**Kick-off: dual-arm mobile manipulation robot**

Our household robotics group can't yet test two-handed work in its practice kitchen. We will build a dual-arm mobile robot for the group and its partner laboratories, five a year. It is a premium research machine, and being able to repair it ourselves matters more than price.

**Arms and hands**
- Each arm carries 3.5 kg at the tool flange, gripper included, even at full stretch. Tools fit ISO 9409-1-50-4-M6.
- A hand can stay in place while its elbow moves round a cupboard door.
- Each hand grips objects up to 75 mm wide and has its own camera view.
- Straight ahead of each arm, it grips at any height from 500 to 1,700 mm, 400 mm beyond the base's front edge.
- Both hands meet on the centre line, 300 mm beyond that edge, over a 750 mm table.

**Base**
- At most 850 × 1,350 mm on the floor; whole robot at most 170 kg.
- Drives at 0.8 m/s indoors and crosses 3° ramps.
- Doesn't tip with both loaded arms stretched forward, even when braking.
- Runs 2.5 hours per charge at a mean 520 W, from 25.6 V to suit the group's chargers.
- A person may lean on the edge of its top with 500 N.

**People nearby**
- It stops by itself when someone comes close, and has emergency stop buttons.
- If parts of the body move, they keep the hand gaps of ISO 13854 (100 mm).
- Nothing that it holds up, gripped objects included, drops when power fails.

**Our shop**
We are a small machine shop with sheet metal work and printing. There is no money for moulds or dies. Two fitters build and repair the robots, so a failed joint motor or its electronics must be changeable with hand tools.

**Design reasoning**

**How far an arm must reach**

The grip point has to come 400 mm past the front edge, which ends up 304 mm ahead of the column, so 704 mm from the shoulder. My link lengths give √(293² + 52.5²) = 298 mm to the elbow, √(342.5² + 77.5²) = 351 mm to the wrist and √(76² + 238²) = 250 mm to the middle of the finger pads: 899 mm in all.

A fixed shoulder then covers √(899² − 704²) = 559 mm up and down, a span of 1,118 mm. The brief asks for 1,200 mm. Longer arms would close the gap but raise the shoulder's torque, so the torso lifts instead. The shoulder pivot lies 984 mm above the floor and rises 250 mm.

**Which way the shoulders face**

An upright first axis carries no weight, but the second joint's range of −118° to 120° then leaves a blind cone straight below. The upper arm couldn't come closer than 60° to hanging, which work close to the body needs. A sideways first axis would carry the whole moment of a forward arm, about 61 N m against 52 N m rated.

At 45° up and out, the blind cone points into the robot's own body, the upper arm can hang to within 15° of straight down, and the first joint sees 61 × cos 45° = 43 N m.

**Seven joints in three sizes**

Six axes fix the elbow once the hand is placed; a seventh frees it. Each joint has a frameless motor, a 100:1 strain wave gear, a crossed roller bearing, a brake and two encoders.

At full stretch the second joint holds 3.5 × 9.81 × 0.77 = 26 N m of load plus about 35 N m of arm. Its size 20 gear is rated at 52 N m, the drive board's current limit sets the joint's peak at 82, and the motor gives a steady 0.7 × 100 = 70 N m before losses. Even if those 82 N m tilted the bearing, its equivalent load would be 2 × 82 / 0.052 = 3.2 kN against 10.6 kN. Joints 3 to 5 are size 17 (31 N m rated, 54 peak), and 6 and 7 are size 14 (10 and 20). One size throughout would hang the heaviest joints at the wrist, where their weight costs most.

**Links that carry the wires**

Supply and bus wires run from board to board through a 7.1 mm bore in every joint. Milled 6061 brackets carry joints 2 to 7. Upper arm and forearm bridge sideways on a plate milled as a box and closed by a lid. On the upper arm four M6 screws splice plate to bracket: 4 × 10 kN × 0.15 × 21.7 mm = 130 N m of friction, against 64 N m at the joint's peak.

The camera cables stay outside, because a USB plug won't pass the bore. The price is a narrower range on the roll joints.

**Fingers that stay parallel**

One servo drives both fingers through four spur gears, and each finger hangs on a parallelogram. The pads open 84 mm. At the servo's rated 2 N m, each pad presses with at least 1.2 N m / 45 mm = 27 N. After 0.8 kg of gripper, 2.7 kg is left for the object, which needs a friction of about 0.5 at that force. Heavy smooth objects therefore need the servo's peak, which doubles the grip. The brake must then lock the grip, as the servo can't hold its peak for long.

**A mast with rails**

Rollers on an extruded tube would be simple, but their soft tyres and the tube's tolerance would show at the fingertips. Two size 15 rails on milled seats guide the cage. With both arms forward, each of the four carriages bears about 122 N m / 68 mm / 2 = 0.9 kN of its 11.4 kN. Six rollers remain to steady the cage's foot.

A 16 × 5 ball screw lifts with 2π × 1.27 N m × 0.9 / 5 mm = 1,400 N; the moving mass, about 55 kg by estimate, needs 540 N. The coupling's jaws interlock, so the motor's brake still holds if the spider fails.

**Keeping the rear wheels down**

The battery sits at the rear, and a flat nose carries the front castors to 195 mm ahead of the column. I estimate about 200 N m of restoring moment with both loaded arms forward. Castors 180 mm further back would cost (135 kg × 9.81 − 500 N) × 0.18 m = 150 N m of that, at 130 kg plus 5 kg in the hands.

Four swivel castors are bolted straight to the floor plate. Drive wheels fixed like them would hang (475 × 445 / 920) × tan 3° = 12 mm clear at the foot of a ramp. Each therefore sits on a trailing arm with 15 mm of droop, pressed down by a spring: 390 N × 105 / 200 = 205 N, plus about 45 N of its own weight. Climbing 3° takes only 135 × 9.81 × sin 3° = 69 N.

**Power and stopping**

A 25.6 V, 60 Ah battery holds 1,536 Wh. Two 270° scanners at opposite corners see all round and stop the motion. Two buttons and a safety edge on each side also drop the contactors, while the computers stay on.

**Making five a year**

- Joint housings, shafts and flanges are turned. Brackets are milled.
- Cage plates, deck and panels are laser cut; the nose cover and scanner brackets are also folded.
- The base frame is welded from steel box tube, with solid bosses where its main bolts clamp.
- The arms' skins are curved both ways. At ten of each a year, sintered PA12 with 2.2 mm walls needs no mould.
- Strain wave gears, bearings, motors, brakes, rails, screw, scanners, cameras and the wheel and lift drives are bought. The joints' drive boards and the grippers' spur gears are made.

**Assembly and service**

The floor plate is loaded first with wheels, battery and electrics; then frame, deck, column and cage go on. Each arm is built on the bench from the pedestal outward and bolted on whole with five screws. Once the next link is off, a joint leaves its own link as one module. Board, encoder rings, brake and motor then come off its back by screws.

**Check against the brief**

*Arms and hands*
- 3.5 kg at full stretch: missed as a lasting load. Joints 2 and 4 see about 61 and 32 N m against 52 and 31 rated, joint 3 up to 36 against 31 when the elbow is bent, and all three about 4 N m more when the object's weight acts at the finger pads. All stay under their peaks, so such poses are for moments. Joint 2 needs a larger gear and motor, joints 3 and 4 the size 20; all moments, the grip of both splices and the tipping margin must be reckoned again with their weight and peaks.
- Tool flange: met, with four M6 threads and a 6 mm pin on a 50 mm circle, and a 31.5 mm recess. Free elbow: met by the bare arm's seven joints; how far the slack of the camera cables lets it swing has to be measured.
- Grip width: met, 84 mm. Camera at each hand: met.
- Heights: met, 454 mm beyond the edge at 500 mm and 465 mm at 1,700 mm.
- Hands meeting: met; the point is 745 mm from each shoulder, within the reach of 899 mm.

*Base*
- Footprint: met, 760 × 1,196 mm over the scanner brackets. The shoulders are wider, at least 830 mm, so doorways need care.
- Mass: 130 kg budgeted. Mast, nose and safety equipment may bring it near 150 kg; to be weighed.
- Speed: met, 1.0 m/s.
- Ramps: met at the foot. Missed at a sharp crest, where the wheels need 12 mm of upward travel and have 10, so the base rocks briefly. The upper stops and the trailing arms' top edges must allow over 12 mm; clearance under the floor plate has to be worked out.
- Tipping: to be tested. Loaded arms held out to one side allow only about 0.8 m/s² sideways, so they must be drawn in for curves. The drives must stay locked until the joint encoders show the arms drawn in or, for straight runs, stretched forward.
- Supply: met, 25.6 V. Running time: 1,536 / 520 = 2.95 hours on paper; to be tested.
- Leaning: met; 500 N at the middle of a side rail gives 22 MPa, and its S235 steel yields at 235.

*People and shop*
- Automatic and emergency stops: provided, to be tested. Collisions of the arms are sensed only from motor current, so the force of a contact must be measured before release.
- Hand gaps: missed. Carriages and their plate keep 100 mm, but the side rollers come within 32 mm of the column foot and the rear ones within 75 mm, and only the scanners' field guards them. The rollers and the tabs that hold them must go; whether the carriages alone keep the cage steady has to be worked out.
- Power failure: met for the arms, whose brakes hold 100 N m at joint 2 and 50 N m at joints 3 and 4. Lift and grippers have brakes too, to be tested under full load.
- No moulds or dies: met, if the column's 166 × 130 mm cover tube can be bought as a stock section. Otherwise it must be folded from sheet in two halves. Joint repair with hand tools: to be tested; stator and rotor are bonded, so they are changed together with their housing and shaft, and with the wave generator bonded to that shaft. Cost: not costed.

The model below has none of the changes named above yet, and I can't release it without them.

design.py (build123d, millimetres) builds the pieces and their assembly, and ends with product, the parts list, where each made piece names the folder of its shop programs. Its other words: bodies: what moves as one, the first standing still; joins: how the copies of a body hold; joints: a tree, each at 0 in the pose drawn; stops: copies that meet at the end of a range; loops: pins that close a linkage; couples: gears, screws, belts and cables; rolls: how it runs on the floor; springs: their two ends; cables: drawn only; order: each copy with the way it comes from, and how far; show: about six seconds of the product at work; along: threaded on before the wire is fixed; yearly: how many are made in a year; spec: the ratings, loads, sizes and flows of such a product; drives: what moves each axis; tools: tool points with their payload. Part 1 of 5:

FILE: design.py
import math
from collections import defaultdict
from contextlib import contextmanager
from functools import cache
from types import SimpleNamespace as Sizes

from build123d import *


def ring_of(diameter, count, start=0):
    """Points on a bolt circle."""
    return [(diameter / 2 * math.cos(a), diameter / 2 * math.sin(a)) for a in (math.radians(start + 360 * k / count) for k in range(count))]


def corners(x, y):
    return [(-x, -y), (x, -y), (x, y), (-x, y)]


# ---------------------------------------------------------------- arm: axes
BASE_HEIGHT, UPPER_ARM, FOREARM = 267, 293, 342.5
ELBOW_OFFSET, FOREARM_OFFSET, WRIST_OFFSET, FLANGE_REACH = 52.5, 77.5, 76, 97
CHAIN = [((0, 0, BASE_HEIGHT), 0), ((0, 0, 0), -90), ((0, -UPPER_ARM, 0), 90), ((ELBOW_OFFSET, 0, 0), 90),
         ((FOREARM_OFFSET, -FOREARM, 0), 90), ((0, 0, 0), 90), ((WRIST_OFFSET, FLANGE_REACH, 0), -90)]  # each axis from the last: shift, twist
LIMITS = [(-360, 360), (-118, 120), (-360, 360), (-11, 225), (-360, 360), (-97, 180), (-360, 360)]
POSE = {"left": (8, 6, -65, 51, 19, 90, 21), "right": (32, 34, -9, 77, -34, 76, 140)}
SIDES = {"left": -1, "right": 1}
MOUNT_X, MOUNT_Z, MOUNT_TILT = 180, 795, 45
FACE = [-110, 94, -83, 88, -168.5, 22, -19]  # each joint's output face, along its axis from the origin of the link that it turns

# ---------------------------------------------------------------- arm: skin
WALL, SEAM = 2.2, 0.6
LARGE_D, MEDIUM_D, SMALL_D = 93, 84, 74
BAND, WRIST_BAND, TOOL_BAND = (-38, -SEAM), (-60, -51), (-44, -14)  # ends of the silver bands, from the output face
CROSS_2, CROSS_4 = 122, 86  # where the cross barrels of upper arm and forearm lie, from the pitch axis along the next roll axis
COVER_SKIRT, COVER_CROWN, COVER_FLAT = 10, 23, 10
# A shell runs along Z and turns toward +Y. Rows: inner edge (y, z), outer edge (y, z), sides (x0, x1), fullness (2 is an ellipse).
SHOULDER_ROWS = [(46.5, -110, -46.5, -110, -46.5, 46.5, 2), (46.5, -80, -46.5, -85, -46.5, 46.5, 2), (46.5, -56, -46.5, -30, -46.5, 46.5, 2),
                 (46.5, -46.5, -46.5, 46.5, -46.5, 46.5, 2.1), (52, -46.5, 30, 46.5, -46.5, 46.5, 2), (55.4, -46.5, 55.4, 46.5, -46.5, 46.5, 2)]
UPPER_ARM_ROWS = [(45, -93.4, -58, -93.4, -45, 45, 2), (44, -84, -46, -84, -45, 45, 2), (43, -66, -45, -66, -44, 44, 2), (42, -52, -44, -30, -43, 43, 2),
                  (42, -42, -44, 42, -42.5, 42.5, 2.1), (47, -42, 30, 42, -42, 42, 2), (49.4, -42, 49.4, 42, -42, 42, 2)]
ELBOW_ROWS = [(42, -83, -42, -83, -42, 42, 2), (42, -74, -42, -72, -46, 42, 2), (42, -56, -42, -48, -72, 43, 2.2), (42, -47, -41, -18, -95, 34, 2.3),
              (42, -43, -38, 36, -95, -2, 2.2), (46, -42, 30, 42, -94.5, -10.5, 2), (49.4, -42, 49.4, 42, -94.5, -10.5, 2)]
FOREARM_ROWS = [(42, -87.4, -42, -87.4, -42, 42, 2), (42, -68, -42, -68, -42, 42, 2), (42, -52, -41, -42, -42, 42, 2),
                (42, -42, -39, 40, -42, 42, 2), (47, -42, 38, 42, -42, 42, 2), (49.4, -42, 49.4, 42, -42, 42, 2)]
WRIST_ROWS = [(42, -168.5, -42, -168.5, -42, 42, 2), (41, -150, -44, -156, -41, 41, 2), (20, -126, -58, -138, -39, 39, 2.1), (-38, -119, -74, -114, -36, 36, 2.4),
              (-41, -85, -82, -85, -34, 34, 2.5), (-41, -50, -88, -40, -35, 35, 2.6), (-41, -41, -90, 0, -37, 37, 2.7), (-40.5, -38, -88, 39, -37.5, 37.5, 2.5),
              (-39.5, -37, -54, 38, -37, 37, 2.1), (-38.6, -37, -38.6, 37, -37, 37, 2)]
HAND_TOP, HAND_END, HAND_CAP, HAND_RIM = -36, 33.4, 42, -28.4  # the last link: ends of its tower along J7, and of its cap along J6
SHELL_SEAT, SHELL_BOSS, SHELL_POCKET = 2.2, 10, 6.2  # under a shell screw's head, boss, pocket for the head

# ---------------------------------------------------------------- joints: z = 0 is the output face, the joint lies below it
CLEAR = {2.5: 2.9, 3: 3.4, 4: 4.5, 5: 5.5, 6: 6.6, 8: 9}  # ISO 273 clearance holes
SUNK = {d: 2.24 * d for d in (3, 4, 6)}  # ISO 10642 heads
POCKET = {2.5: (5, 3), 5: (9.5, 5.5)}  # counterbores for ISO 4762 heads: diameter, depth
PLAY, PRESS, BOND, SLIP = 0.04, 0.02, 0.05, 0.02  # pilot, press fit, glue line, a bearing in retaining compound: on the diameter
FLANGE_THICK, PILOT_D, PILOT_HIGH, DOWEL_D, DOWEL_DEEP = 7, 12, 3, 3, 5
TUBE_D, TUBE_STOCK, TUBE_WALL, SHAFT_D, SHAFT_BORE = 9, 9.5, 1.2, 14, 10.5  # the cable tube as ground, and as drawn
TUBE_BORE = TUBE_STOCK - 2 * TUBE_WALL
BEARING_6802, BEARING_7001 = (15, 24, 5), (12, 28, 8)
SHIELD_RIM, SHIELD_THICK, REAR_WALL, CUP_BOSS = 3, 6.5, 7, 4
CAP_RECESS, CAP_GAP = 0.9, 0.2  # the cap's recess for the outer ring (0/-0.1 wide); the gap to the gear housing, which the ties close by dishing the cap
BRAKE_THICK, BRAKE_PCD, LEAD_RADIUS, LEAD_WAY, SPACER_HIGH = 11, 42, 21.5, 6, 11
BOARD_D, BOARD_HOLE, BOARD_THICK = 51, 7, 1.6
TERMINALS, BUS_IN, BUS_OUT = [(-18, 8), (18, 8)], (-10, 18), (-18, -2.5)  # on the board: the supply's two M3 posts, and the RS-485 sockets
TOOL_OUTLET, TOOL_OUTLET_HIGH = (-14.4, -16.3), 5.8  # a keyed two-pole socket behind a 1.5 A fuse, with its plug
TERMINAL_HIGH, TERMINAL_HOLE = 6.5, 3.2  # a post with its two lugs and screw; the way for that screw's tip
MOTOR_RING_D, MOTOR_RING_HUB, MOTOR_RING_END, MOTOR_RING_SCREW = 33, (-0.5, -4.5), -9.7, -2.5  # the encoder rings' places, from the brake's back
OUTPUT_RING_D, OUTPUT_RING_HUB, OUTPUT_RING_END, OUTPUT_RING_SCREW = 24, (-4.8, -8.2), -9.6, -6.5
OUTPUT_TRACK, RING_LIP, TUBE_BUSH = 8.2, 0.5, (TUBE_D + PLAY, 11, 6)  # radius midway between the two nonius tracks; bore, outside, length
TIE_SEAT, TIE_HOLE, COIL_D = -5, 3.6, 3.6
SHAFT_FLAT, DOWEL_HOLE = 6.5, DOWEL_D - PRESS  # the flats that drive wave generator and brake hub, from the axis; a dowel's tight hole
V_RING = (13, 3)  # V-8A: outside, fitted width
TUBE_JOURNAL, JOURNAL_ENDS = 8.94, (2.5, -5.3)  # the ground tube runs with 0.08 of play in its bush once that is pressed in; the journal's ends, from the brake's back
# The wave spring behind the rear rotor bearing is 4 high when free and 2 as fitted; at 45 N/mm it presses with 90 N, and with 68 to 104 N where the seats scatter by +0.5 to -0.3
WAVE_SPRING, WAVE_TURNS, WAVES, WAVE_STRIP, WAVE_BITE = (20.3, 23.7), 4, 4, 0.4, 0.1  # bore, outside; it is drawn WAVE_BITE into each seat


def joint_sizes(**given):
    """A size of joint, with the places along its axis that follow from its parts."""
    s = Sizes(**given)
    s.race_back = -FLANGE_THICK - s.race_wide
    s.cup_face = s.race_back - 3.5
    s.spline_seat = s.cup_face - s.cup_long
    s.spline_back = s.spline_seat - s.spline_wide
    s.parting, s.seat = s.spline_back - SHIELD_RIM / 2, s.spline_back - 9.5
    s.stack_front = s.spline_back - 7.5 - s.winding
    s.stack_back = s.stack_front - s.stack
    s.wall = s.stack_back - s.winding - 1
    s.rear = s.wall - REAR_WALL
    s.brake_back = s.rear - BRAKE_THICK
    s.board = s.brake_back - SPACER_HIGH
    s.ties, s.feet, s.dowel = ring_of(s.tie_pcd, s.tie_screws, 180 / s.tie_screws), ring_of(s.foot_pcd, 4, 45), (0, 4 - s.foot_pcd / 2)
    s.closers = ring_of(s.tie_pcd, 2)  # the screws that hold the module together before it is tied into its link
    s.spline_holes, s.cup_holes = ring_of(s.spline_pcd, s.spline_screws), ring_of(s.cup_pcd, s.cup_screws)
    s.coils = ring_of((s.gap_d + s.stator_d - 1) / 2, s.slots, 180 / s.slots)
    return s


LARGE = joint_sizes(name="Large", size=20, skin=LARGE_D, od=84, motor_d=68, tie_pcd=77, tie_screws=8, tie_long=60, out_d=58, seal_d=66, cap_hub=70, foot_pcd=46, foot_screw=(5, 16),
                    race_bore=40, race_d=65, race_wide=10, race_pitch=52, spline_d=70, spline_wide=7.5, spline_pcd=62, spline_screws=16, pitch_d=50.8,
                    cup_long=21.5, cup_room=56, boss_d=32, boss_bore=16, cup_pcd=24, cup_screws=8, cup_screw=(5, 20),
                    stator_d=60, stack=14, winding=4.5, gap_d=43, rotor_bore=33, slots=18, poles=20, brake_d=56, lead=23.5, rated=52, peak=82)
MEDIUM = joint_sizes(name="Medium", size=17, skin=MEDIUM_D, od=74, motor_d=58, tie_pcd=66, tie_screws=6, tie_long=60, out_d=50, seal_d=56, cap_hub=59.5, foot_pcd=38, foot_screw=(4, 16),
                     race_bore=30, race_d=55, race_wide=10, race_pitch=42, spline_d=60, spline_wide=6.5, spline_pcd=54, spline_screws=16, pitch_d=43.2,
                     cup_long=20, cup_room=47, boss_d=27, boss_bore=10, cup_pcd=19, cup_screws=6, cup_screw=(5, 20),
                     stator_d=50, stack=14, winding=4, gap_d=35, rotor_bore=26, slots=18, poles=20, brake_d=48, lead=20, rated=31, peak=54)
SMALL = joint_sizes(name="Small", size=14, skin=SMALL_D, od=65, motor_d=52, tie_pcd=58, tie_screws=6, tie_long=55, out_d=37, seal_d=44, cap_hub=50, foot_pcd=29.5, foot_screw=(3, 12),
                    race_bore=25, race_d=41, race_wide=8, race_pitch=32.6, spline_d=50, spline_wide=6, spline_pcd=44, spline_screws=8, pitch_d=35.6,
                    cup_long=17.5, cup_room=37.5, boss_d=23, boss_bore=11, cup_pcd=17, cup_screws=6, cup_screw=(4, 16),
                    stator_d=40, stack=8, winding=3.5, gap_d=25.5, rotor_bore=17, slots=12, poles=14, brake_d=48, lead=19.5, rated=10, peak=20)
JOINTS = [LARGE, LARGE, MEDIUM, MEDIUM, MEDIUM, SMALL, SMALL]
RATIO, JOINT_SPEED = 100, 180  # rated torques are the gears'; the boards' current limits set the peaks

# ---------------------------------------------------------------- arm: pedestal, brackets and tool flange
FOOT_D, FOOT_THICK, FOOT_HOLES = 126, 8, ring_of(110, 5, 90)
PEDESTAL_BORE, PEDESTAL_LEDGE, PANEL_X, PANEL_Z, PANEL_HIGH, PLUG_PITCH = 76, 12, -41, 28, 32, 22
PLUG_PLATE, PLUG_PLATE_SCREWS = (42, 30, 2), corners(17, 11.5)
FOOT_SPIGOT, FOOT_PLAY, FOOT_PIN = 3, 0.12, (0, -55)  # the arm plate's spigot, its play, and the dowel
# Where each link's bracket and shells lie in it: their Z comes from the joint before, their +Y is the next joint's output.
BRACKET_AT = {1: Pos(), 2: Pos(0, -CROSS_2, 0) * Rot(180, 0, 0), 3: Rot(0, 0, 180), 4: Pos(FOREARM_OFFSET, -CROSS_4, 0) * Rot(180, 0, 0), 5: Rot(0, 0, 180), 6: Pos()}
SIDE_RUN = {2: (0, -CROSS_2), 4: (FOREARM_OFFSET, -CROSS_4)}  # a side plate, from its pitch axis to the cross barrel
SIDE_LENGTH = {link: math.hypot(*run) for link, run in SIDE_RUN.items()}
SIDE_TURN = {link: math.degrees(math.atan2(y, x)) for link, (x, y) in SIDE_RUN.items()}
# The 12.9 screws that splice a side plate to its bracket, on bare faces: at a friction of 0.15 they grip with 130 and 80 N m, where J2's and J4's peaks put 64 and 45
SPLICE, SPLICE_LONG = {2: (6, corners(17, 13.5)), 4: (5, corners(13.5, 13.5))}, 20
SOLE, SIDE_PLATE = 10, 10  # thickness of a bracket's foot and of a side plate
BOX_TOP, BOX_WALL, BOX_LID, BOX_FLOOR, BOX_HALF = 21, 7, 3, 4, {2: 35, 4: 31}  # the closed box on a side plate, under its cover
# A chair-shaped bracket: its foot lies `high` below the next axis, which is `skew` to one side; `out` is that joint's output face
CHAIR_LARGE = dict(foot=LARGE, holds=LARGE, outer=31, inner=26, corner=5.5, toe=-23, back=22, heel=30, top=-20)
CHAIR_MEDIUM = dict(foot=MEDIUM, holds=MEDIUM, outer=26.5, inner=21.5, corner=4.5, toe=-19.5, back=18.5, heel=26, top=-17)
CRADLE_DEEP, CRADLE_TOP, CRADLE_RELIEF, RING_BLEND = 18, 6, 0.6, 8.5  # behind the ring; over its axis; round the motor, on the diameter; from ring to back
CHAIRS = {1: Sizes(high=-FACE[0], skew=0, out=FACE[1], **CHAIR_LARGE), 2: Sizes(high=FACE[1], skew=0, out=UPPER_ARM + FACE[2] - CROSS_2, **CHAIR_MEDIUM),
          3: Sizes(high=-FACE[2], skew=-ELBOW_OFFSET, out=FACE[3], **CHAIR_MEDIUM), 4: Sizes(high=FACE[3], skew=0, out=FOREARM + FACE[4] - CROSS_4, **CHAIR_MEDIUM)}
WRIST_ARM_HALF, WRIST_ARM_IN, WRIST_ARM_OUT, WRIST_RING_BACK = 19, -47, -69, -54
HAND_PLATE, SMALL_SOLE, HAND_HALF, HAND_RING_BACK, HAND_SCREWS = 9, 7, 19.5, -10, (22, 42)  # SMALL_SOLE lies under the screws' heads
TOOL_HOLES, TOOL_RECESS, TOOL_RECESS_DEEP, TOOL_PIN, TOOL_PIN_AT = ring_of(50, 4, 45), 31.5, 5, 6, (25, 0)  # ISO 9409-1-50-4-M6
TOOL_SOCKET_Z = 9

# ---------------------------------------------------------------- gripper: z from the tool flange, the fingers open along x
ADAPTER_THICK, TONGUE_X, TONGUE_END, CAMERA_Y, CAMERA_SCREWS = 5, (21, 32), 27, -54, 22.5
CASE_HALF, CASE_TOP, CASE_WIDE, CASE_WAIST, CASE_END, CASE_WALL, CASE_CORNER = 28, 37, 48, 50, 97, 2, 3.3
CASE_SCREWS, CASE_COVER_SCREWS = [(-28, 21), (28, 21), (-37, 38), (37, 38)], [(-37, 75), (37, 75)]
LINK_THICK, LINK_WIDE, LINK_RUN, LINK_GAP, WEB_THICK = 12, 10, (36, 27), 0.2, 5.8
LINK_LONG, LINK_ANGLE = math.hypot(*LINK_RUN), math.degrees(math.atan2(LINK_RUN[1], LINK_RUN[0]))
OUTER_PIVOT, INNER_PIVOT, PIN_D = (32, 56), (14, 77), 4
PAD_X, PAD_THICK, PAD_LONG, FINGER_WIDE, FINGER_ROOT, FINGER_TIP, GRIP_TURN = 42, 2, 38, 18, 113, 160, 60.7
GEAR_MODULE, KNUCKLE_TEETH, IDLER_TEETH, GEAR_Y, GEAR_WIDE, BACKLASH = 1, 24, 20, 8, 6, 0.1
IDLER_X = IDLER_TEETH * GEAR_MODULE / 2
SERVO_X, SERVO_HALF, SERVO_Y, HORN_SCREWS = (-23, 23), 14, (CASE_WALL - CASE_HALF, 6), ring_of(11, 4, 45)
SERVO_SCREWS, SERVO_LEAD = [(-16, OUTER_PIVOT[1] - 8), (17, OUTER_PIVOT[1] + 8)], (-10, 31)
BUSH, OUTER_KNUCKLE, INNER_KNUCKLE = (6, 8, 6), (14, 8), (LINK_WIDE, PIN_D + PLAY)  # bore, outside, length; hub, bore
CROSS_PIN, TOOTH_TURN = (2.5, 12), 90 / KNUCKLE_TEETH  # through knuckle and pinion; a tooth lies a quarter pitch off the knuckle, so that both fingers are alike

# ---------------------------------------------------------------- torso
DECK_Z, CAGE_TOP, CAGE_BOTTOM, CAGE_HALF, CAGE_DEEP, PLATE, TOP_THICK = 450, 1020, 585, 113, 80, 10, 12
CAGE_INNER, CAGE_CEILING = CAGE_HALF - PLATE, CAGE_TOP - TOP_THICK
TOP_SCREWS, HANGER_SCREWS, HEAD_SCREWS = (-66, -22, 22, 66), corners(92, 52), corners(70, 47)
BAR_TOP, BAR_SCREWS, TAB_HALF, BAR_ROLLER_Z, SIDE_ROLLER_Z = 648, (595, 636), 28, 558, 515
ROLLER_D, ROLLER_WIDE, ROLLER_STANDOFF, BLOCK_SCREWS = 36, 14, 10.25, [(-16, 20), (16, 20)]  # the tyres are squeezed 0.25 on the column
BLOCK_THICK = 20
ECCENTRIC, SLEEVE_HEX = 1, 3  # each roller is set against the column by turning its sleeve
DISC_D, SHOULDER_HALF, GUSSET_THICK, SLANT_THICK, BACKING_THICK, BACKING_Z = 170, 57, 8, 12, 15, (745, 818)
BACKING_SCREWS, GUSSET_SCREWS, SLANT_SCREWS = [(y, z) for y in (-30, 30) for z in (757, 800)], (751, 781, 811), (-45, 45)
BACKING_PINS, GUSSET_PINS, SLANT_PINS, PIN_DEEP, BACKING_PIN_DEEP = [(y, 779) for y in (-30, 30)], (766, 796), (-25, 25), 7, 9  # dowels in the shoulders
GUIDE_AT, CLIP_AT, SENSOR_SCREWS = (190, 751), [(70, 982), (70, 868)], [(-12, 72), (12, 72)]
OUTER_TUBE, OUTER_WALL, OUTER_Y, INNER_TUBE, INNER_WALL, INNER_Y = (166, 130, 14), 4, 5, (150, 100, 5), 10, -2  # width, depth, corner; wall
OUTER_Z, INNER_Z, STROKE, OVERTRAVEL = (612, 975), (460, 950), 250, 5  # the buffers stand beyond the stroke
COLUMN_FOOT, COLUMN_BOLTS, SPIGOT_HIGH, COVER_PLAY = (204, 128), corners(90, 50), 18, 1
COVER_SCREWS, FOOT_EYE = [(x, OUTER_Z[1] - 8) for x in (-42, 42)], (-45, DECK_Z + 5)
TUBE_BOLTS, TUBE_PINS = ([(x, y + INNER_Y) for x, y in points] for points in (corners(70, 28) + corners(30, 45), [(-70, 0), (70, 0)]))  # in the inner tube's end
HANGER, HEAD_POCKET_Z = (204, 130), 988
# Two size 15 profile rails on the inner tube's front guide the lift. Even on the buffer, carriages and plate stay 100 over foot and deck (ISO 13854, a hand)
TRACK, TRACK_X, TRACK_SEAT, TRACK_SCREWS, TRACK_SINK = 15, 55, 47, range(495, 950, 60), 5.3
CARRIAGE, CARRIAGE_HIGH, CARRIAGE_HOLES, CARRIAGE_Z = (34, 61.4), 28, corners(13, 13), (596, 664)
CARRIAGE_Y, CARRIAGE_PLATE, CARRIAGE_PLATE_Z, CARRIAGE_SCREWS = TRACK_SEAT + CARRIAGE_HIGH, 15, (566, 700), (595, 625, 655, 685)
NOTCH_HALF, NOTCH_TOP, NOTCH_FLOOR = 76, 700, 62  # in the outer tube
FLAG_X, FLAG_Z, FLAG, FLAG_SCREWS = 25, 630, (16, 30, 12), (-6, 6)  # the steel block that the limit switches sense
SWITCH_D, SWITCH_LONG, SWITCH_GAP, SWITCH_WAY = 8, 30, 1, (48, 17)  # M8 x 1; the gap to the flag; their cables' way down
# At each end of the stroke the flag's edge just reaches a switch's rim. It trips 2.5 to 4 further on, and is 1 past the switch's axis on the buffer
SWITCH_Z = (FLAG_Z - (FLAG[1] + SWITCH_D) / 2, FLAG_Z + STROKE + (FLAG[1] + SWITCH_D) / 2)
SCREW_D, LEAD, NUT_Z, NUT_LONG, NUT_D, NUT_FLANGE, NUT_HOLES = 16, 5, 500, 50, 28, 48, ring_of(38, 4, 45)  # ball screw 16 x 5
NUT_SEAT = (NUT_D + 0.3, 42, 0.5)  # diameter, depth and chamfer of the push tube's bored seat for the ball nut
BEARING_Z, NUT_RECESS, LOCK_NUT, NUT_SPACER, RETAINER_THICK, BUFFER = 465, 36, (12, 19, 8), 5, 4, (17, 25, 10)
SERVO_SIDE, SERVO_HOLES, SERVO_PILOT, LANTERN_HIGH, RETAINER_HOLES = 60, ring_of(70, 4, 45), 50, 55, ring_of(40, 3)  # 60 mm servo flange
LANTERN_SPIGOT, COUPLING, COUPLING_Z = (56, 3), (30, 35, 11), 19  # diameter, height; diameter, length, hub; from the motor's flange
LIFT_MOTOR_LONG, WHEEL_MOTOR_LONG = 140, 190

# ---------------------------------------------------------------- base
DECK_HALF, DECK_FRONT, DECK_THICK, LID_HALF, LID_FRONT = 315, 125, 4, 283, -75
DECK_REAR, FLOOR_Z, FLOOR_THICK, PANEL_THICK, INSET, SKIRT_Z = -775, 110, 8, 2, 4, 40
FRAME_TUBE, FRAME_WIDE, FRAME_WALL, FRAME_BOSS = 30, 50, 4, 12
FRAME_HALF, FRAME_FRONT, FRAME_REAR = DECK_HALF - INSET, DECK_FRONT - INSET, DECK_REAR + INSET
FRAME_LOW, FRAME_TOP, MIDDLE_Y = FLOOR_Z + FLOOR_THICK, DECK_Z - DECK_THICK, (DECK_FRONT + DECK_REAR) / 2
# The low rails run on ahead of the deck as a flat nose, which carries the front castors. With both arms forward, loaded and lifted, the rear castors stay down to 2.3 m/s2;
# locked wheels brake with 1.85 at most
NOSE_LONG, LIGHT_WALL, NOSE_SCREWS = 180, 2, (465, 580)  # the wall of the cross tubes that take no screws; the cover's screws, from the body's middle
NOSE_FRONT, NOSE_TOP, NOSE_WINDOW = FRAME_FRONT + NOSE_LONG, FRAME_LOW + FRAME_TUBE, (340, 130)
RAIL_SCREWS, FLOOR_SCREWS, SKIRT_SCREW = (-380, 0, 380), (-400, -130, 130, 400, 605), 550  # from the body's middle
LID_SCREWS = [(x, y) for x in (-272, 272) for y in (-205, -425, -645)]
DECK_SCREWS = [(x, MIDDLE_Y + y) for x in (-299, 299) for y in (-420, 420)]
GROMMETS, GROMMET_D, ROUTER_HOLE, ROUTER_HOLE_D = [(-235, 0), (235, -8)], 40, (8, -105), 18
DUCT_AT, DUCT, DUCT_WALL, DUCT_PITCH = (-175, 47), (110, 25, 25), 1.5, 10  # the slotted wiring duct left of the column
SPARE_HOLES = [(169, -4), (169, -28), (197, -16)]
STOPS_AT, STOP_BOX, STOP_FLOOR, STOP_GLAND_Z = [(168, 72), (217, 72)], (48, 70, 58), 4.6, 32
ROUTER_AT, ROUTER, AERIAL_AT, AERIAL_HIGH = (-29, -297), (116, 180, 30), corners(45, 81), 190
ROUTER_PLUGS, ROUTER_PLUG_Z = {"Network plug": (-14, 26), "Supply plug": (67, 28)}, 14.5  # along its right side; how far they stand out
SCREEN_AT, SCREEN, SCREEN_SCREWS = (-365, 295), (330, 210, 24), corners(50, 50)  # VESA 100
WHEEL_D, WHEEL_WIDE, WHEEL_X, WHEEL_Y, HANGER_X, HANGER_THICK = 130, 45, 228, -280, 205, 12
HANGER_LONG, HANGER_NOSE, HANGER_LOBE, HANGER_BACK, SPRING_AHEAD = 200, 60, 10, 15, 95  # axle to pivot; pivot to the droop stop; its radius; top edge; axle to spring
WHEEL_BUMP, WHEEL_DROOP = 10, 15  # up and down; the wheels follow the floor at the foot of a 3 degree ramp
PIVOT_D, PIVOT_LONG, PIVOT_BUSH, PIVOT_SCREWS, PIVOT_PLAY = 16, 70, (18, 17, 24, 1), corners(17, 18), 0.1  # ISO 7379; the bush's outside, length, flange and its thickness
SPRING_WIRE, SPRING_D, SPRING_COILS, SPRING_FREE, SPRING_FITTED = 4, 32, 8, 87, 60
SPRING_SEAT, SPRING_SPIGOT, SPRING_CUP_D, SPRING_CUP_TOP, SPRING_CUP_SCREWS, SPRING_SCREW = 4, 6, 40, 8, [(0, -26), (0, 26)], 30
CASTORS, CASTOR_HOLES, CASTOR_D, CASTOR_TRAIL = [(x, y) for x in (-235, 235) for y in (225, -695)], corners(26, 31), 80, 30
BATTERY_AT, BATTERY, STRAP_WIDE, STRAP_FOOT, STRAP_THICK = (0, -615), (330, 175, 215), 60, 30, 2
STRAP_HIGH, BATTERY_PAD = BATTERY[2] + 4, 6  # the foam is squeezed by a third
FITTING_SCREWS, REAR_FITTINGS = 24, {"Reset button": (-200, 365), "Main switch": (-90, 365), "Charging socket": (90, 365)}
# A safety scanner hangs head down at the front left and the rear right corner, just outside both walls, so that their fans of 270 degrees close all round, 181 over the floor.
# A safety edge runs along each side
SCANNER, SCANNER_OUT, SCANNER_Z, SCANNER_SCREWS = (80, 80, 95), (10, 62), 248, corners(28, 28)  # its axis beyond the side and the end panel; the height of its foot
BRACKET_THICK, BRACKET_HALF, BRACKET_TOP, BRACKET_SCREWS, SCANNER_WAY = 4, 62, 310, (-15, 15), (263, 230)  # the screws from a post's middle; the cables' hole in the end panel
EDGE, EDGE_Z, EDGE_LEAD_Y = (840, 30, 28), 57, -500
EAR = 8  # from a unit's case to its fixing screw
WINDOW_RIM = 30  # the floor plate is open under the battery, the computer and the arm control boxes but for this rim
SOCKET_DEEP, FLOOR_HOLES, FLOOR_HOLE_D = 4, {0: (0, WHEEL_Y + 110), -1: (-252, EDGE_LEAD_Y), 1: (252, EDGE_LEAD_Y)}, 26  # for the wheel motors' and the edges' cables
BATTERY_POSTS, POST_HIGH, FUSE_REACH, FUSE_HIGH = [(-125, 50), (125, 50)], 12, 32, 22  # plus, minus
UNITS = {"Arm controller": ((200, 150, 76), [(-134, -440), (134, -440)], 7), "Computer": ((160, 160, 60), [(-110, -245)], 7), "Wheel drive": ((140, 95, 32), [(100, -278)], 8),
         "Lift drive": ((130, 75, 32), [(100, -153)], 6), "Network switch": ((140, 75, 28), [(-120, -90)], 7), "Converter": ((120, 70, 40), [(110, -42)], 3),
         "Brake chopper": ((44, 110, 50), [(238, -75)], 1), "Contactor": ((55, 45, 60), [(-170, 8), (-80, 8)], 3), "Fuse block": ((210, 50, 35), [(160, 56)], 17),
         "Safety relay": ((180, 22, 80), [(-145, 77)], 19)}  # size, places on the floor plate, sockets


# ================================================================ helpers
UP, DOWN = (Align.CENTER, Align.CENTER, Align.MIN), (Align.CENTER, Align.CENTER, Align.MAX)


def facing(way, at=0.0):
    """The face that looks along "+X", "-Y" and so on at that coordinate. Points on it are the other two coordinates, in their order."""
    axis, sign = "XYZ".index(way[1]), 1 if way[0] == "+" else -1
    normal = [sign * (k == axis) for k in range(3)]
    return lambda point: Location(Plane([*point[:axis], at, *point[axis:]], z_dir=normal))


def bores(face, points, diameter, depth, countersink=0):
    """Holes into a face of the part that is being built."""
    with Locations(*map(face, points)):
        Cylinder(diameter / 2, depth, align=DOWN, mode=Mode.SUBTRACT)
        if countersink:
            Cone(diameter / 2, countersink / 2, (countersink - diameter) / 2, align=DOWN, mode=Mode.SUBTRACT)


def block(x, y, z, mode=Mode.ADD):
    """A box between pairs of coordinates, in the part that is being built."""
    with Locations((sum(x) / 2, sum(y) / 2, sum(z) / 2)):
        Box(abs(x[1] - x[0]), abs(y[1] - y[0]), abs(z[1] - z[0]), mode=mode)


def rod(face, points, diameter, length):
    """Round bosses standing on a face, in the part that is being built."""
    with Locations(*map(face, points)):
        Cylinder(diameter / 2, length, align=UP)


def half_section(*outline):
    """The sketch of a turned piece from its corners (diameter, z) or (diameter, z, chamfer)."""
    given, points = [Vector(p[0] / 2, p[1]) for p in outline], []
    for k, corner in enumerate(outline):
        neighbours = (given[k - 1], given[(k + 1) % len(given)])
        points += [given[k] + (n - given[k]).normalized() * corner[2] for n in neighbours] if len(corner) > 2 else [given[k]]
    with BuildSketch(Plane.XZ) as sketch:
        with BuildLine():
            Polyline(*points, close=True)
        make_face()
    return sketch.sketch


def outline(plane, *points):
    """The sketch of a closed outline from its corners (u, v) or (u, v, radius)."""
    with BuildSketch(plane) as sketch:
        with BuildLine():
            Polyline(*(p[:2] for p in points), close=True)
        make_face()
        for p in points:
            if len(p) > 2:
                fillet(sketch.vertices().sort_by_distance(p[:2])[0], p[2])
    return sketch.sketch


def pane(plane, u, v, radius):
    """The sketch of a rectangle with round corners between pairs of coordinates."""
    return outline(plane, (u[0], v[0], radius), (u[1], v[0], radius), (u[1], v[1], radius), (u[0], v[1], radius))


def across(y):
    """The plane at y whose sketches are drawn in x and z; it looks toward -Y."""
    return Plane.XZ.offset(-y)


def both(half):
    return -half, half


def gear_outline(teeth, z):
    """Involute teeth of 20 degrees, one of them on +X."""
    pitch = teeth * GEAR_MODULE / 2
    base, root, tip = pitch * math.cos(math.radians(20)), pitch - 1.25 * GEAR_MODULE, pitch + GEAR_MODULE
    involute = lambda r: math.tan(a := math.acos(min(base / r, 1))) - a
    half = lambda r: (math.pi * GEAR_MODULE / 2 - BACKLASH) / (2 * pitch) + involute(pitch) - involute(r)
    radii = [base + (tip - base) * k / 4 for k in range(5)]
    with BuildSketch(Plane.XY.offset(z)) as sketch:
        with BuildLine():
            for k in range(teeth):
                at = lambda r, way, step=0: (r * math.cos(a := 2 * math.pi * (k + step) / teeth + way * half(r)), r * math.sin(a))
                for way in (-1, 1):
                    Line(at(root, way), at(base, way))
                    Spline(*(at(r, way) for r in radii))
                RadiusArc(at(tip, -1), at(tip, 1), -tip)
                RadiusArc(at(root, 1), at(root, -1, 1), -root)
        make_face()
    return sketch.sketch


def inside_of(rows, wall):
    """The rows of the room in a limb, which runs past both ends."""
    room = []
    for k, row in enumerate(rows):
        steps = [[q - p for p, q in zip(a, b)] for a, b in zip(rows[max(k - 1, 0):k + 1], rows[max(k - 1, 0) + 1:k + 2])]
        new = []
        for i, way in ((0, -1), (2, 1)):
            runs = [Vector(s[i], s[i + 1]).normalized() for s in steps]
            mitre = (runs[0] + runs[-1]) / (1 + runs[0].dot(runs[-1]))
            past = runs[0] * wall * ((k == len(rows) - 1) - (k == 0))
            new += [row[i] + way * wall * mitre.Y + past.X, row[i + 1] - way * wall * mitre.X + past.Y]
        run = sum(math.hypot(s[0] + s[2], s[1] + s[3]) / 2 for s in steps)
        room.append((*new, *(row[i] + way * wall * math.hypot(1, sum(s[i] for s in steps) / run) for i, way in ((4, 1), (5, -1))), row[6]))
    return room


def skin(rows, wall=0.0):
    """A smooth limb that starts and ends on its first and last row and rounds off those between; with a wall, the room inside it."""
    sections = []
    for y0, z0, y1, z1, x0, x1, full in inside_of(rows, wall) if wall else rows:
        centre, deep, wide = Vector(x0 + x1, y0 + y1, z0 + z1) / 2, Vector(0, y0 - y1, z0 - z1) / 2, Vector(x1 - x0, 0, 0) / 2
        handle = (8 * 2 ** (-1 / full) - 4) / 3
        sections.append([[centre + a, centre + a + b * handle, centre + b + a * handle, centre + b] for a, b in ((deep, wide), (wide, -deep), (-deep, -wide), (-wide, deep))])
    between = lambda a, b: [[(p + q) / 2 for p, q in zip(u, v)] for u, v in zip(a, b)]
    joints = [sections[0], *(between(a, b) for a, b in zip(sections[1:-2], sections[2:-1])), sections[-1]]
    patches = [Face.make_bezier_surface(list(quarter)) for span in zip(joints, sections[1:-1], joints[1:]) for quarter in zip(*span)]
    ends = [Face(Wire([Edge.make_bezier(*quarter) for quarter in section])) for section in (sections[0], sections[-1])]
    return Solid(Shell(patches + ends)).fix()


def crowned(diameter, length, wall=0.0):
    """A side cover's body: a long round-ended plan along +X, a skirt and an oval crown toward +Z."""
    r, crown = diameter / 2 - wall, COVER_CROWN - wall
    with BuildPart() as body:
        with BuildSketch(Plane.YZ) as half:
            with BuildLine():
                Polyline((COVER_FLAT, COVER_SKIRT + crown), (0, COVER_SKIRT + crown), (0, -wall), (r, -wall), (r, COVER_SKIRT))
                EllipticalCenterArc((COVER_FLAT, COVER_SKIRT), r - COVER_FLAT, crown, start_angle=0, arc_size=90)
            make_face()
        end = revolve(axis=Axis.Z, revolution_arc=180)
        extrude(body.faces().filter_by(Plane.YZ), amount=length, dir=(1, 0, 0))
        add(mirror(end, Plane.YZ.offset(length / 2), mode=Mode.PRIVATE))
    return body.part


def hand_body(wall=0.0):
    """The last link: a domed cap about J6 (Z), a flat-topped tower about J7 (along Y), and the bridge between them."""
    r = SMALL_D / 2 - wall
    with BuildPart() as cap:
        with Locations((0, 0, HAND_RIM - wall)):
            Cylinder(r + 0.5, HAND_CAP - HAND_RIM, align=(Align.CENTER, Align.CENTER, Align.MIN))
        fillet(cap.edges().sort_by(Axis.Z)[-1], 25 - wall)
    with BuildPart() as tower:
        with BuildSketch(Plane.XZ.offset(-HAND_TOP - wall)):
            with Locations((WRIST_OFFSET, 0)):
                Circle(r)
        extrude(amount=HAND_TOP - HAND_END)
        fillet(tower.edges().sort_by(Axis.Y)[0], 5 - wall)
    with BuildPart() as body:
        with BuildSketch(Plane.YZ):
            with Locations((0, 5)):
                RectangleRounded(62 - 2 * wall, 62 - 2 * wall, 17 - wall)
        extrude(amount=WRIST_OFFSET)
        add([cap.part, tower.part])
    return body.part


# ================================================================ standard parts
def make_cap_screw(d, length):  # ISO 4762
    head = {2.5: 4.5, 3: 5.5, 4: 7, 5: 8.5, 6: 10, 8: 13}[d]
    with BuildPart() as screw:
        revolve(half_section((0, -length), (d, -length, d / 8), (d, 0), (head, 0), (head, d, d / 10), (0, d)), Axis.Z)
        with BuildSketch(Plane.XY.offset(d)):
            RegularPolygon(0.46 * d, 6)
        extrude(amount=-0.55 * d, mode=Mode.SUBTRACT)
    return screw.part


def make_button_screw(d, length):  # ISO 7380
    with BuildPart() as screw:
        revolve(half_section((0, -length), (d, -length, d / 8), (d, 0), (1.9 * d, 0), (1.9 * d, 0.1 * d), (1.5 * d, 0.38 * d), (0.9 * d, 0.55 * d), (0, 0.55 * d)), Axis.Z)
        with BuildSketch(Plane.XY.offset(0.55 * d)):
            RegularPolygon(0.36 * d, 6)
        extrude(amount=-0.35 * d, mode=Mode.SUBTRACT)
    return screw.part


def make_countersunk_screw(d, length):  # ISO 10642
    with BuildPart() as screw:
        revolve(half_section((0, -length), (d, -length, d / 8), (d, -0.62 * d), (2.24 * d, 0), (0, 0)), Axis.Z)
        with BuildSketch():
            RegularPolygon(0.36 * d, 6)
        extrude(amount=-0.35 * d, mode=Mode.SUBTRACT)
    return screw.part


def make_set_screw(d, length):  # ISO 4026
    with BuildPart() as screw:
        revolve(half_section((0, -length), (d, -length, d / 6), (d, 0), (0, 0)), Axis.Z)
        with BuildSketch():
            RegularPolygon(0.29 * d, 6)
        extrude(amount=-0.5 * d, mode=Mode.SUBTRACT)
    return screw.part


def make_nut(d, flats, high):  # ISO 4032, ISO 4035
    with BuildPart() as nut:
        with BuildSketch():
            RegularPolygon(flats / 2, 6, major_radius=False)
            Circle(d / 2, mode=Mode.SUBTRACT)
        extrude(amount=high)
    return nut.part


def make_dowel(d, length):  # ISO 2338
    with BuildPart() as pin:
        revolve(half_section((0, 0), (d, 0, d / 10), (d, length, d / 10), (0, length)), Axis.Z)
    return pin.part


def make_ring(bore, outside, width):
    """A washer, spacer or plain bush standing on z = 0."""
    with BuildPart() as ring:
        revolve(half_section((bore, 0), (outside, 0), (outside, width), (bore, width)), Axis.Z)
    return ring.part


def make_inner_ring(bore, outside, width):
    land, race = (bore + share * (outside - bore) for share in (0.32, 0.2))
    with BuildPart() as ring:
        revolve(half_section((bore, 0), (land, 0), (land, 0.3 * width), (race, 0.3 * width), (race, 0.7 * width), (land, 0.7 * width), (land, width), (bore, width)), Axis.Z)
    return ring.part


def make_outer_ring(bore, outside, width):
    """A sealed ball bearing's outer ring with its seals and its row of balls, which run in the inner ring's groove."""
    balls, lip, seal = (bore + share * (outside - bore) for share in (0.21, 0.33, 0.7))
    with BuildPart() as ring:
        revolve(half_section((lip, 0.3), (seal, 0.3), (seal, 0), (outside, 0, 0.2), (outside, width, 0.2), (seal, width), (seal, width - 0.3), (lip, width - 0.3),
                             (lip, 0.69 * width), (balls, 0.69 * width), (balls, 0.31 * width), (lip, 0.31 * width)), Axis.Z)
    return ring.part


# ================================================================ joints: bought parts
def make_race_outer_ring(s):
    middle, track, groove = (s.race_back - FLANGE_THICK) / 2, s.race_pitch + 0.5, s.race_wide / 4
    with BuildPart() as ring:
        revolve(half_section((track, s.race_back), (s.race_d, s.race_back, 0.3), (s.race_d, -FLANGE_THICK, 0.3), (track, -FLANGE_THICK),
                             (track, middle + groove), (track + 2 * groove, middle), (track, middle - groove)), Axis.Z)
    return ring.part


def make_race_inner_ring(s):
    """With the row of crossed rollers as a ridge."""
    middle, track, groove = (s.race_back - FLANGE_THICK) / 2, s.race_pitch - 0.5, s.race_wide / 4
    with BuildPart() as ring:
        revolve(half_section((s.race_bore, s.race_back, 0.4), (track, s.race_back), (track, middle - groove), (s.race_pitch + 0.4, middle - groove), (s.race_pitch + 0.4 + 2 * groove, middle),
                             (s.race_pitch + 0.4, middle + groove), (track, middle + groove), (track, -FLANGE_THICK), (s.race_bore, -FLANGE_THICK, 0.4)), Axis.Z)
    return ring.part


def make_circular_spline(s):
    with BuildPart() as ring:
        revolve(half_section((s.pitch_d + 0.1, s.spline_back), (s.spline_d, s.spline_back, 0.5), (s.spline_d, s.spline_seat, 0.5), (s.pitch_d + 0.1, s.spline_seat)), Axis.Z)
        bores(facing("+Z", s.spline_seat), s.spline_holes, CLEAR[3], s.spline_wide)
    return ring.part


def make_flexspline(s):
    teeth, skin_d, inside, floor = s.pitch_d - 0.3, s.pitch_d - 0.8, s.pitch_d - 1.8, s.cup_face - 0.8
    with BuildPart() as cup:
        revolve(half_section((s.boss_bore, s.cup_face), (s.boss_d, s.cup_face), (s.boss_d, s.cup_face - 0.3), (skin_d, s.cup_face - 0.3, 1.8), (skin_d, s.spline_seat + 0.5),
                             (teeth, s.spline_seat), (teeth, s.spline_back), (inside, s.spline_back), (inside, floor, 1.5), (s.boss_d, floor),
                             (s.boss_d, s.cup_face - CUP_BOSS), (s.boss_bore, s.cup_face - CUP_BOSS)), Axis.Z)
        bores(facing("+Z", s.cup_face), s.cup_holes, CLEAR[s.cup_screw[0]], CUP_BOSS)
    return cup.part


def make_wave_generator(s):
    """The oval cam in its thin bearing."""  # drawn round
    rim, balls = s.pitch_d - 2, 0.82 * s.pitch_d
    with BuildPart() as cam:
        revolve(half_section((SHAFT_D, s.spline_back, 0.3), (rim, s.spline_back), (rim, s.spline_seat), (balls + 2.4, s.spline_seat), (balls + 2.4, s.spline_seat - 2),
                             (balls - 2.4, s.spline_seat - 2), (balls - 2.4, s.spline_seat), (SHAFT_D, s.spline_seat)), Axis.Z)
        block((SHAFT_FLAT + SLIP, SHAFT_D / 2 + 1), both(3), (s.spline_back, s.spline_seat))  # D-bore
    return cam.part


def make_stator(s):
    with BuildPart() as stack:
        revolve(half_section((s.gap_d, s.stack_back), (s.stator_d, s.stack_back), (s.stator_d, s.stack_front), (s.gap_d, s.stack_front)), Axis.Z)
        with Locations((0, 0, s.stack_back)), PolarLocations(s.gap_d / 2, s.slots):
            Box(2.4, 1.2, s.stack, align=UP, mode=Mode.SUBTRACT)
        bores(facing("+Z", s.stack_front), s.coils, COIL_D, s.stack)
    return stack.part


def make_windings(s):
    inner, outer = s.gap_d + 2.6, s.stator_d - 3.6
    with BuildPart() as coils:
        for root, tip in ((s.stack_front, s.stack_front + s.winding), (s.stack_back, s.stack_back - s.winding)):
            revolve(half_section((inner, root), (outer, root), (outer, tip, 1), (inner, tip, 1)), Axis.Z)
            with Locations((0, 0, tip)), PolarLocations((inner + outer) / 4, s.slots):
                Box(10, 0.8, 1.5 * s.winding, mode=Mode.SUBTRACT)
        rod(facing("+Z", s.stack_back), s.coils, COIL_D - 0.2, s.stack)
    return coils.part


def make_rotor(s):
    front, back, outer = s.stack_front + 2, s.stack_back - 2, s.gap_d - 1.2
    with BuildPart() as rotor:
        revolve(half_section((s.rotor_bore, back), (outer, back), (outer, front), (s.rotor_bore, front)), Axis.Z)
        with Locations((0, 0, back)), PolarLocations(outer / 2, s.poles):
            Box(4, 0.5, front - back, align=UP, mode=Mode.SUBTRACT)
    return rotor.part


def make_brake_body(diameter):
    """Pressure plate, armature and coil body, hanging from z = 0."""
    with BuildPart() as body:
        revolve(half_section((20, 0), (diameter, 0), (diameter, -3.4), (diameter - 1, -3.4), (diameter - 1, -3.8), (diameter, -3.8), (diameter, -BRAKE_THICK, 0.5), (20, -BRAKE_THICK),
                             (20, -3.6), (33.5, -3.6), (33.5, -1.4), (20, -1.4)), Axis.Z)
        bores(facing("+Z"), ring_of(BRAKE_PCD, 3, 90), CLEAR[2.5], BRAKE_THICK)
        block(both(LEAD_WAY / 2), (-17, -diameter), (0, -BRAKE_THICK), Mode.SUBTRACT)  # way for the motor's leads
    return body.part


def make_brake_disc():
    """Its hub lies on the shaft's flat between the rear bearing and the motor's encoder ring."""  # the disc floats on the hub; they are drawn as one
    with BuildPart() as disc:
        revolve(half_section((SHAFT_D, 0), (19, 0), (19, -1.5), (33, -1.5), (33, -3.5), (19, -3.5), (19, -BRAKE_THICK - 0.5), (SHAFT_D, -BRAKE_THICK - 0.5)), Axis.Z)
        block((SHAFT_FLAT + SLIP, SHAFT_D / 2 + 1), both(3), (0, -BRAKE_THICK - 0.5))  # D-bore
    return disc.part


def make_wave_spring():
    """Turns of waved strip that lie crest to crest; it stands on the brake's face at z = 0."""  # the turns are drawn as closed rings
    (bore, outside), high = WAVE_SPRING, REAR_WALL - BEARING_6802[2] + 2 * WAVE_BITE
    rise = high / WAVE_TURNS
    with BuildPart() as spring:
        revolve(half_section((bore, -WAVE_BITE), (outside, -WAVE_BITE), (outside, high - WAVE_BITE), (bore, high - WAVE_BITE)), Axis.Z)
        for row in range(WAVE_TURNS + 1):
            z, gap, half = row * rise - WAVE_BITE, rise - WAVE_STRIP, bore / 3
            for k in range(WAVES // 2):
                side = Plane.XZ.rotated((0, 0, 360 * (k + row % 2 / 2) / WAVES))
                extrude(outline(side, (-half, z), (0, z - gap), (half, z), (0, z + gap)), amount=outside, both=True, mode=Mode.SUBTRACT)
    return spring.part


def make_motor_encoder_ring():
    """A steel cup with as many poles on its rim as the rotor has; the cup screens the output's ring, which turns inside it."""
    (front, back), inside, band = MOTOR_RING_HUB, OUTPUT_RING_D + 3, MOTOR_RING_END + 1.8
    with BuildPart() as ring:
        revolve(half_section((SHAFT_D, front, 0.3), (22, front), (22, back + 0.6), (inside + 2, back + 0.6), (inside + 2, band), (MOTOR_RING_D, band), (MOTOR_RING_D, MOTOR_RING_END),
                             (inside, MOTOR_RING_END), (inside, back), (SHAFT_D, back)), Axis.Z)
        bores(facing("+X", 11), [(0, MOTOR_RING_SCREW)], 2.5, 5)
        bores(facing("+X", MOTOR_RING_D / 2), [(0, OUTPUT_RING_SCREW)], 3, 4)  # for the key of the other ring's set screw
    return ring.part


def make_output_encoder_ring():
    """Two nonius tracks on its face; its lip stops it on the cable tube's end."""
    (front, back), seat, bore = OUTPUT_RING_HUB, OUTPUT_RING_END + RING_LIP, TUBE_BORE
    with BuildPart() as ring:
        revolve(half_section((TUBE_D + SLIP, front, 0.3), (16, front), (16, back), (OUTPUT_RING_D, back), (OUTPUT_RING_D, OUTPUT_RING_END), (bore, OUTPUT_RING_END, 0.3),
                             (bore, seat), (TUBE_D + SLIP, seat)), Axis.Z)
        bores(facing("+X", 8), [(0, OUTPUT_RING_SCREW)], 2.5, 4.5)
    return ring.part


def make_cable_bush():
    """Lines a bracket's pilot hole where the harness leaves it, and the deck's hole for the limit switches' cables."""
    end = PILOT_HIGH + 0.2 - SOLE
    with BuildPart() as bush:
        revolve(half_section((PILOT_D - 1.5, end), (PILOT_D + PLAY, end, 0.3), (PILOT_D + PLAY, 0), (PILOT_D + 3, 0), (PILOT_D + 3, 1), (PILOT_D - 1.5, 1, 0.6)), Axis.Z)
    return bush.part

def make_lip_seal(s):
    with BuildPart() as seal:
        revolve(half_section((s.seal_d, -2), (s.seal_d, TIE_SEAT), (s.seal_d - 1.6, TIE_SEAT), (s.seal_d - 1.6, -3), (s.out_d + 2.4, -3), (s.out_d + 1, -4.6),
                             (s.out_d - 0.3, -4.2), (s.out_d + 1.2, -2)), Axis.Z)
    return seal.part


def make_v_ring():
    """Sits on the cable tube; its lip runs on the rotor shaft's end at z = 0, and keeps the gear's grease from the brake."""
    (outside, wide), bore = V_RING, TUBE_D - 0.4  # it is stretched over the tube, and its lip is pressed back
    with BuildPart() as ring:
        revolve(half_section((bore, 0.6), (outside - 1.4, -0.4), (outside - 0.4, -0.4), (outside - 0.4, 0.2), (TUBE_D + 1.6, 1), (outside, 1), (outside - 1, wide), (bore, wide)), Axis.Z)
    return ring.part


# ================================================================ joints: made pieces
def make_gear_housing(s):
    front = -FLANGE_THICK - CAP_RECESS - CAP_GAP
    with BuildPart() as housing:
        revolve(half_section((s.od, front, 0.5), (s.od, s.parting, 0.5), (s.spline_d, s.parting, 0.4), (s.spline_d, s.spline_seat), (s.cup_room, s.spline_seat),
                             (s.cup_room, s.race_back), (s.race_d, s.race_back), (s.race_d, front, 0.4)), Axis.Z)
        bores(facing("+Z", front), s.ties, TIE_HOLE, front - s.parting)
        bores(facing("-Z", s.spline_seat), s.spline_holes, 3, 10)
        bores(facing("+Z", front), s.closers, 2.5, 10)
        bores(facing("-Z", s.parting), s.closers, 2.5, 8)
    return housing.part


def make_bearing_cap(s):
    """Presses the split outer ring shut, and holds the lip seal."""
    back = -FLANGE_THICK - CAP_RECESS
    with BuildPart() as cap:
        revolve(half_section((s.cap_hub, -2, 0.3), (s.cap_hub, TIE_SEAT), (s.od, TIE_SEAT, 0.5), (s.od, back), (s.race_d + PLAY, back, 0.3), (s.race_d + PLAY, -FLANGE_THICK),
                             (s.out_d + 1, -FLANGE_THICK), (s.out_d + 1, TIE_SEAT), (s.seal_d, TIE_SEAT), (s.seal_d, -2, 0.3)), Axis.Z)
        bores(facing("+Z", TIE_SEAT), s.ties, CLEAR[3], 3)
        bores(facing("+Z", TIE_SEAT), s.closers, CLEAR[2.5], 3)
    return cap.part


def make_output_flange(s):
    end = s.race_back + 2.1
    with BuildPart() as flange:
        revolve(half_section((TUBE_D + BOND, PILOT_HIGH), (PILOT_D - PLAY, PILOT_HIGH, 0.4), (PILOT_D - PLAY, 0), (s.out_d, 0, 0.6), (s.out_d, 0.5 - FLANGE_THICK),
                             (s.race_bore + 6, 0.5 - FLANGE_THICK), (s.race_bore + 6, -FLANGE_THICK), (s.race_bore, -FLANGE_THICK), (s.race_bore, end, 0.4), (TUBE_D + BOND, end, 0.3)), Axis.Z)
        bores(facing("+Z"), s.feet, s.foot_screw[0], FLANGE_THICK)
        bores(facing("+Z"), s.cup_holes, s.cup_screw[0], -end)
        bores(facing("+Z"), [s.dowel], DOWEL_HOLE, DOWEL_DEEP)
    return flange.part


def make_clamp_disc(s):
    """Clamps the inner ring against the output flange, and centres the cup."""
    with BuildPart() as disc:
        revolve(half_section((TUBE_D + BOND, s.race_back + 2, 0.3), (s.race_bore - PLAY, s.race_back + 2, 0.4), (s.race_bore - PLAY, s.race_back), (s.race_bore + 6, s.race_back),
                             (s.race_bore + 6, s.cup_face + 1), (s.boss_d, s.cup_face + 1), (s.boss_d, s.cup_face), (s.boss_bore - PLAY, s.cup_face),
                             (s.boss_bore - PLAY, s.cup_face - 1.5, 0.2), (TUBE_D + BOND, s.cup_face - 1.5)), Axis.Z)
        bores(facing("+Z", s.race_back + 2), s.cup_holes, CLEAR[s.cup_screw[0]], 5.5)
    return disc.part


def make_bearing_shield(s):
    """Carries the front rotor bearing, and centres the motor on the gear."""
    z, seat = s.spline_back, BEARING_6802[1] + SLIP
    with BuildPart() as shield:
        revolve(half_section((s.pitch_d + 2, z), (s.spline_d - PLAY, z, 0.3), (s.spline_d - PLAY, z - SHIELD_RIM, 0.3), (seat + 6, z - SHIELD_RIM), (seat + 6, z - SHIELD_THICK, 0.5),
                             (seat, z - SHIELD_THICK, 0.3), (seat, z - 1.5), (seat - 2.5, z - 1.5), (seat - 2.5, z - 0.5), (s.pitch_d + 2, z - 0.5)), Axis.Z)
        bores(facing("+Z", z), s.spline_holes, CLEAR[3], SHIELD_RIM)
    return shield.part


def make_motor_housing(s):
    """The rear bearing slides in a seat that is bored right through."""
    seat = BEARING_6802[1] + SLIP
    with BuildPart() as housing:
        revolve(half_section((s.spline_d, s.parting, 0.3), (s.od, s.parting, 0.5), (s.od, s.seat, 0.5), (s.motor_d - PLAY, s.seat), (s.motor_d - PLAY, s.rear, 1), (seat, s.rear, 0.3),
                             (seat, s.wall, 0.3), (s.stator_d - 2.4, s.wall), (s.stator_d - 2.4, s.stack_back), (s.stator_d + BOND, s.stack_back),
                             (s.stator_d + BOND, s.parting - 5, 0.5), (s.spline_d, s.parting - 5)), Axis.Z)
        bores(facing("+Z", s.parting), s.ties, CLEAR[3], s.parting - s.seat)
        bores(facing("-Z", s.rear), ring_of(BRAKE_PCD, 3, 90), 2.5, 10)
        bores(facing("-Z", s.rear), [(0, -s.lead)], LEAD_WAY, 10)  # the motor's sleeved lead, with its crimped pins
        bores(facing("-Z", s.seat), s.closers, CLEAR[2.5], s.parting - s.seat)
        bores(facing("-Z", s.seat), s.closers, *POCKET[2.5])
    return housing.part


def make_rotor_shaft(s):
    seat, journal, hub, collar = SHAFT_D - BOND, BEARING_6802[0] + PRESS / 2, s.rotor_bore - BOND, min(17.5, s.rotor_bore - BOND)
    front, back, end = s.stack_front + 2, s.stack_back - 2, s.brake_back + MOTOR_RING_HUB[1]
    rear_hub = [(hub, back, 0.3), (collar, back)] if hub > collar else []
    with BuildPart() as shaft:
        revolve(half_section((SHAFT_BORE, s.spline_seat), (seat, s.spline_seat, 0.4), (seat, s.spline_back), (journal, s.spline_back, 0.2), (journal, s.spline_back - SHIELD_THICK),
                             (17.5, s.spline_back - SHIELD_THICK), (17.5, front + 1.5), (hub + 3, front + 1.5), (hub + 3, front), (hub, front), *rear_hub, (collar, s.wall),
                             (journal, s.wall), (journal, s.rear, 0.2), (seat, s.rear), (seat, end, 0.3), (SHAFT_BORE, end)), Axis.Z)
        bores(facing("-Z", end), [(0, 0)], TUBE_BUSH[1] - PRESS, TUBE_BUSH[2])
        for ends in ((s.spline_seat, s.spline_back), (s.rear, end)):
            block((SHAFT_FLAT, SHAFT_D), both(SHAFT_D / 2), ends, Mode.SUBTRACT)
    return shaft.part


def tube_outside(s):
    """The cable tube's ground outline (diameter, z): h6 for flange, V-ring and encoder ring, the journal, and a lead-in."""
    end, (front, back) = s.brake_back + OUTPUT_RING_END + RING_LIP, (s.brake_back + z for z in JOURNAL_ENDS)
    return [(TUBE_D, PILOT_HIGH), (TUBE_D, front + 0.3), (TUBE_JOURNAL, front), (TUBE_JOURNAL, back), (TUBE_D, back - 0.3), (TUBE_D, end + 0.6), (TUBE_D - 0.4, end)]


def make_cable_tube(s):
    skin_line, bore = tube_outside(s), TUBE_BORE
    with BuildPart() as tube:
        revolve(half_section(*skin_line, (bore, skin_line[-1][1]), (bore, PILOT_HIGH)), Axis.Z)
    return tube.part


def make_drive_board():
    with BuildPart() as board:
        Cylinder(BOARD_D / 2, BOARD_THICK, align=UP)
        bores(facing("+Z", BOARD_THICK), [(0, 0)], BOARD_HOLE, BOARD_THICK)
        bores(facing("+Z", BOARD_THICK), ring_of(BRAKE_PCD, 3, 90), 2.7, BOARD_THICK)
        bores(facing("+Z", BOARD_THICK), TERMINALS, TERMINAL_HOLE, BOARD_THICK)
    return board.part


# ================================================================ arm
def make_band(s, ends):
    """The silver ring over a joint; two set screws hold it."""
    with BuildPart() as band:
        revolve(half_section((s.od + 0.1, ends[0], 0.5), (s.skin, ends[0], 0.5), (s.skin, ends[1], 0.5), (s.od + 0.1, ends[1], 0.5)), Axis.Z)
        for way in "+-":
            bores(facing(way + "Y", float(way + "1") * s.skin / 2), [(0, sum(ends) / 2)], 3, 6, countersink=5)
    return band.part


def make_pedestal():
    s, face = LARGE, BASE_HEIGHT + FACE[0]
    top, seat = face + BAND[0] - SEAM, face + s.seat
    with BuildPart() as pedestal:
        revolve(half_section((PEDESTAL_BORE, 0, 0.5), (FOOT_D, 0, 0.5), (FOOT_D, FOOT_THICK, 1), (s.skin, FOOT_THICK), (s.skin, top, 0.5), (s.od + 0.4, top, 0.5), (s.od + 0.4, seat),
                             (s.motor_d, seat, 0.5), (s.motor_d, seat - PEDESTAL_LEDGE), (PEDESTAL_BORE, seat - PEDESTAL_LEDGE)), Axis.Z)
        bores(facing("+Z", FOOT_THICK), FOOT_HOLES, CLEAR[5], FOOT_THICK)
        bores(facing("+Z", seat), s.ties, 3, PEDESTAL_LEDGE - 1.5)
        block((PANEL_X, -s.skin), both(s.skin / 2), (PANEL_Z - PANEL_HIGH / 2, PANEL_Z + PANEL_HIGH / 2), Mode.SUBTRACT)  # flat for the plugs
        bores(facing("-X", PANEL_X), [(y, PANEL_Z) for y in both(PLUG_PITCH / 2)], 12, 12)
        bores(facing("-X", PANEL_X), [(y, PANEL_Z + z) for y, z in PLUG_PLATE_SCREWS], 2.5, 10)
        bores(facing("-Z"), [FOOT_PIN], PIN_D + PLAY, 5.5)
    return pedestal.part


def make_plug_plate():
    wide, high, thick = PLUG_PLATE
    with BuildPart() as plate:
        extrude(pane(Plane.XY, both(wide / 2), both(high / 2), 3), amount=thick)
        bores(facing("+Z", thick), [(x, 0) for x in both(PLUG_PITCH / 2)], 12.5, thick)
        bores(facing("+Z", thick), PLUG_PLATE_SCREWS, CLEAR[2.5], thick)
    return plate.part


def foot_holes(s, face, depth):
    """What a bracket has where it sits on a joint's output flange: pilot, dowel and four screws."""
    bores(face, [(0, 0)], PILOT_D, depth)
    bores(face, [s.dowel], DOWEL_D + PLAY, depth)
    bores(face, s.feet, CLEAR[s.foot_screw[0]], depth)


def splice_holes(link, face):
    """What a bracket has where it sits on a side plate: the harness's way, two dowels and four threads."""
    size, points = SPLICE[link]
    bores(face, [(0, 0)], PILOT_D, SOLE)
    bores(face, [(0, y) for y in both(MEDIUM.dowel[1])], DOWEL_D + PLAY, SOLE)
    bores(face, points, size, SOLE + CHAIRS[link].corner)


def chair_seats(c):
    """Where the shell halves are screwed to a chair bracket: for -X and +X, the face and (y, z) on it."""
    ring = (c.back + c.out + c.holds.seat) / 2
    return {way: [(c.skew + way * (c.holds.od / 2 - 0.5), ring, 0), (way * c.outer, 0, 7 - c.high)] for way in (-1, 1)}
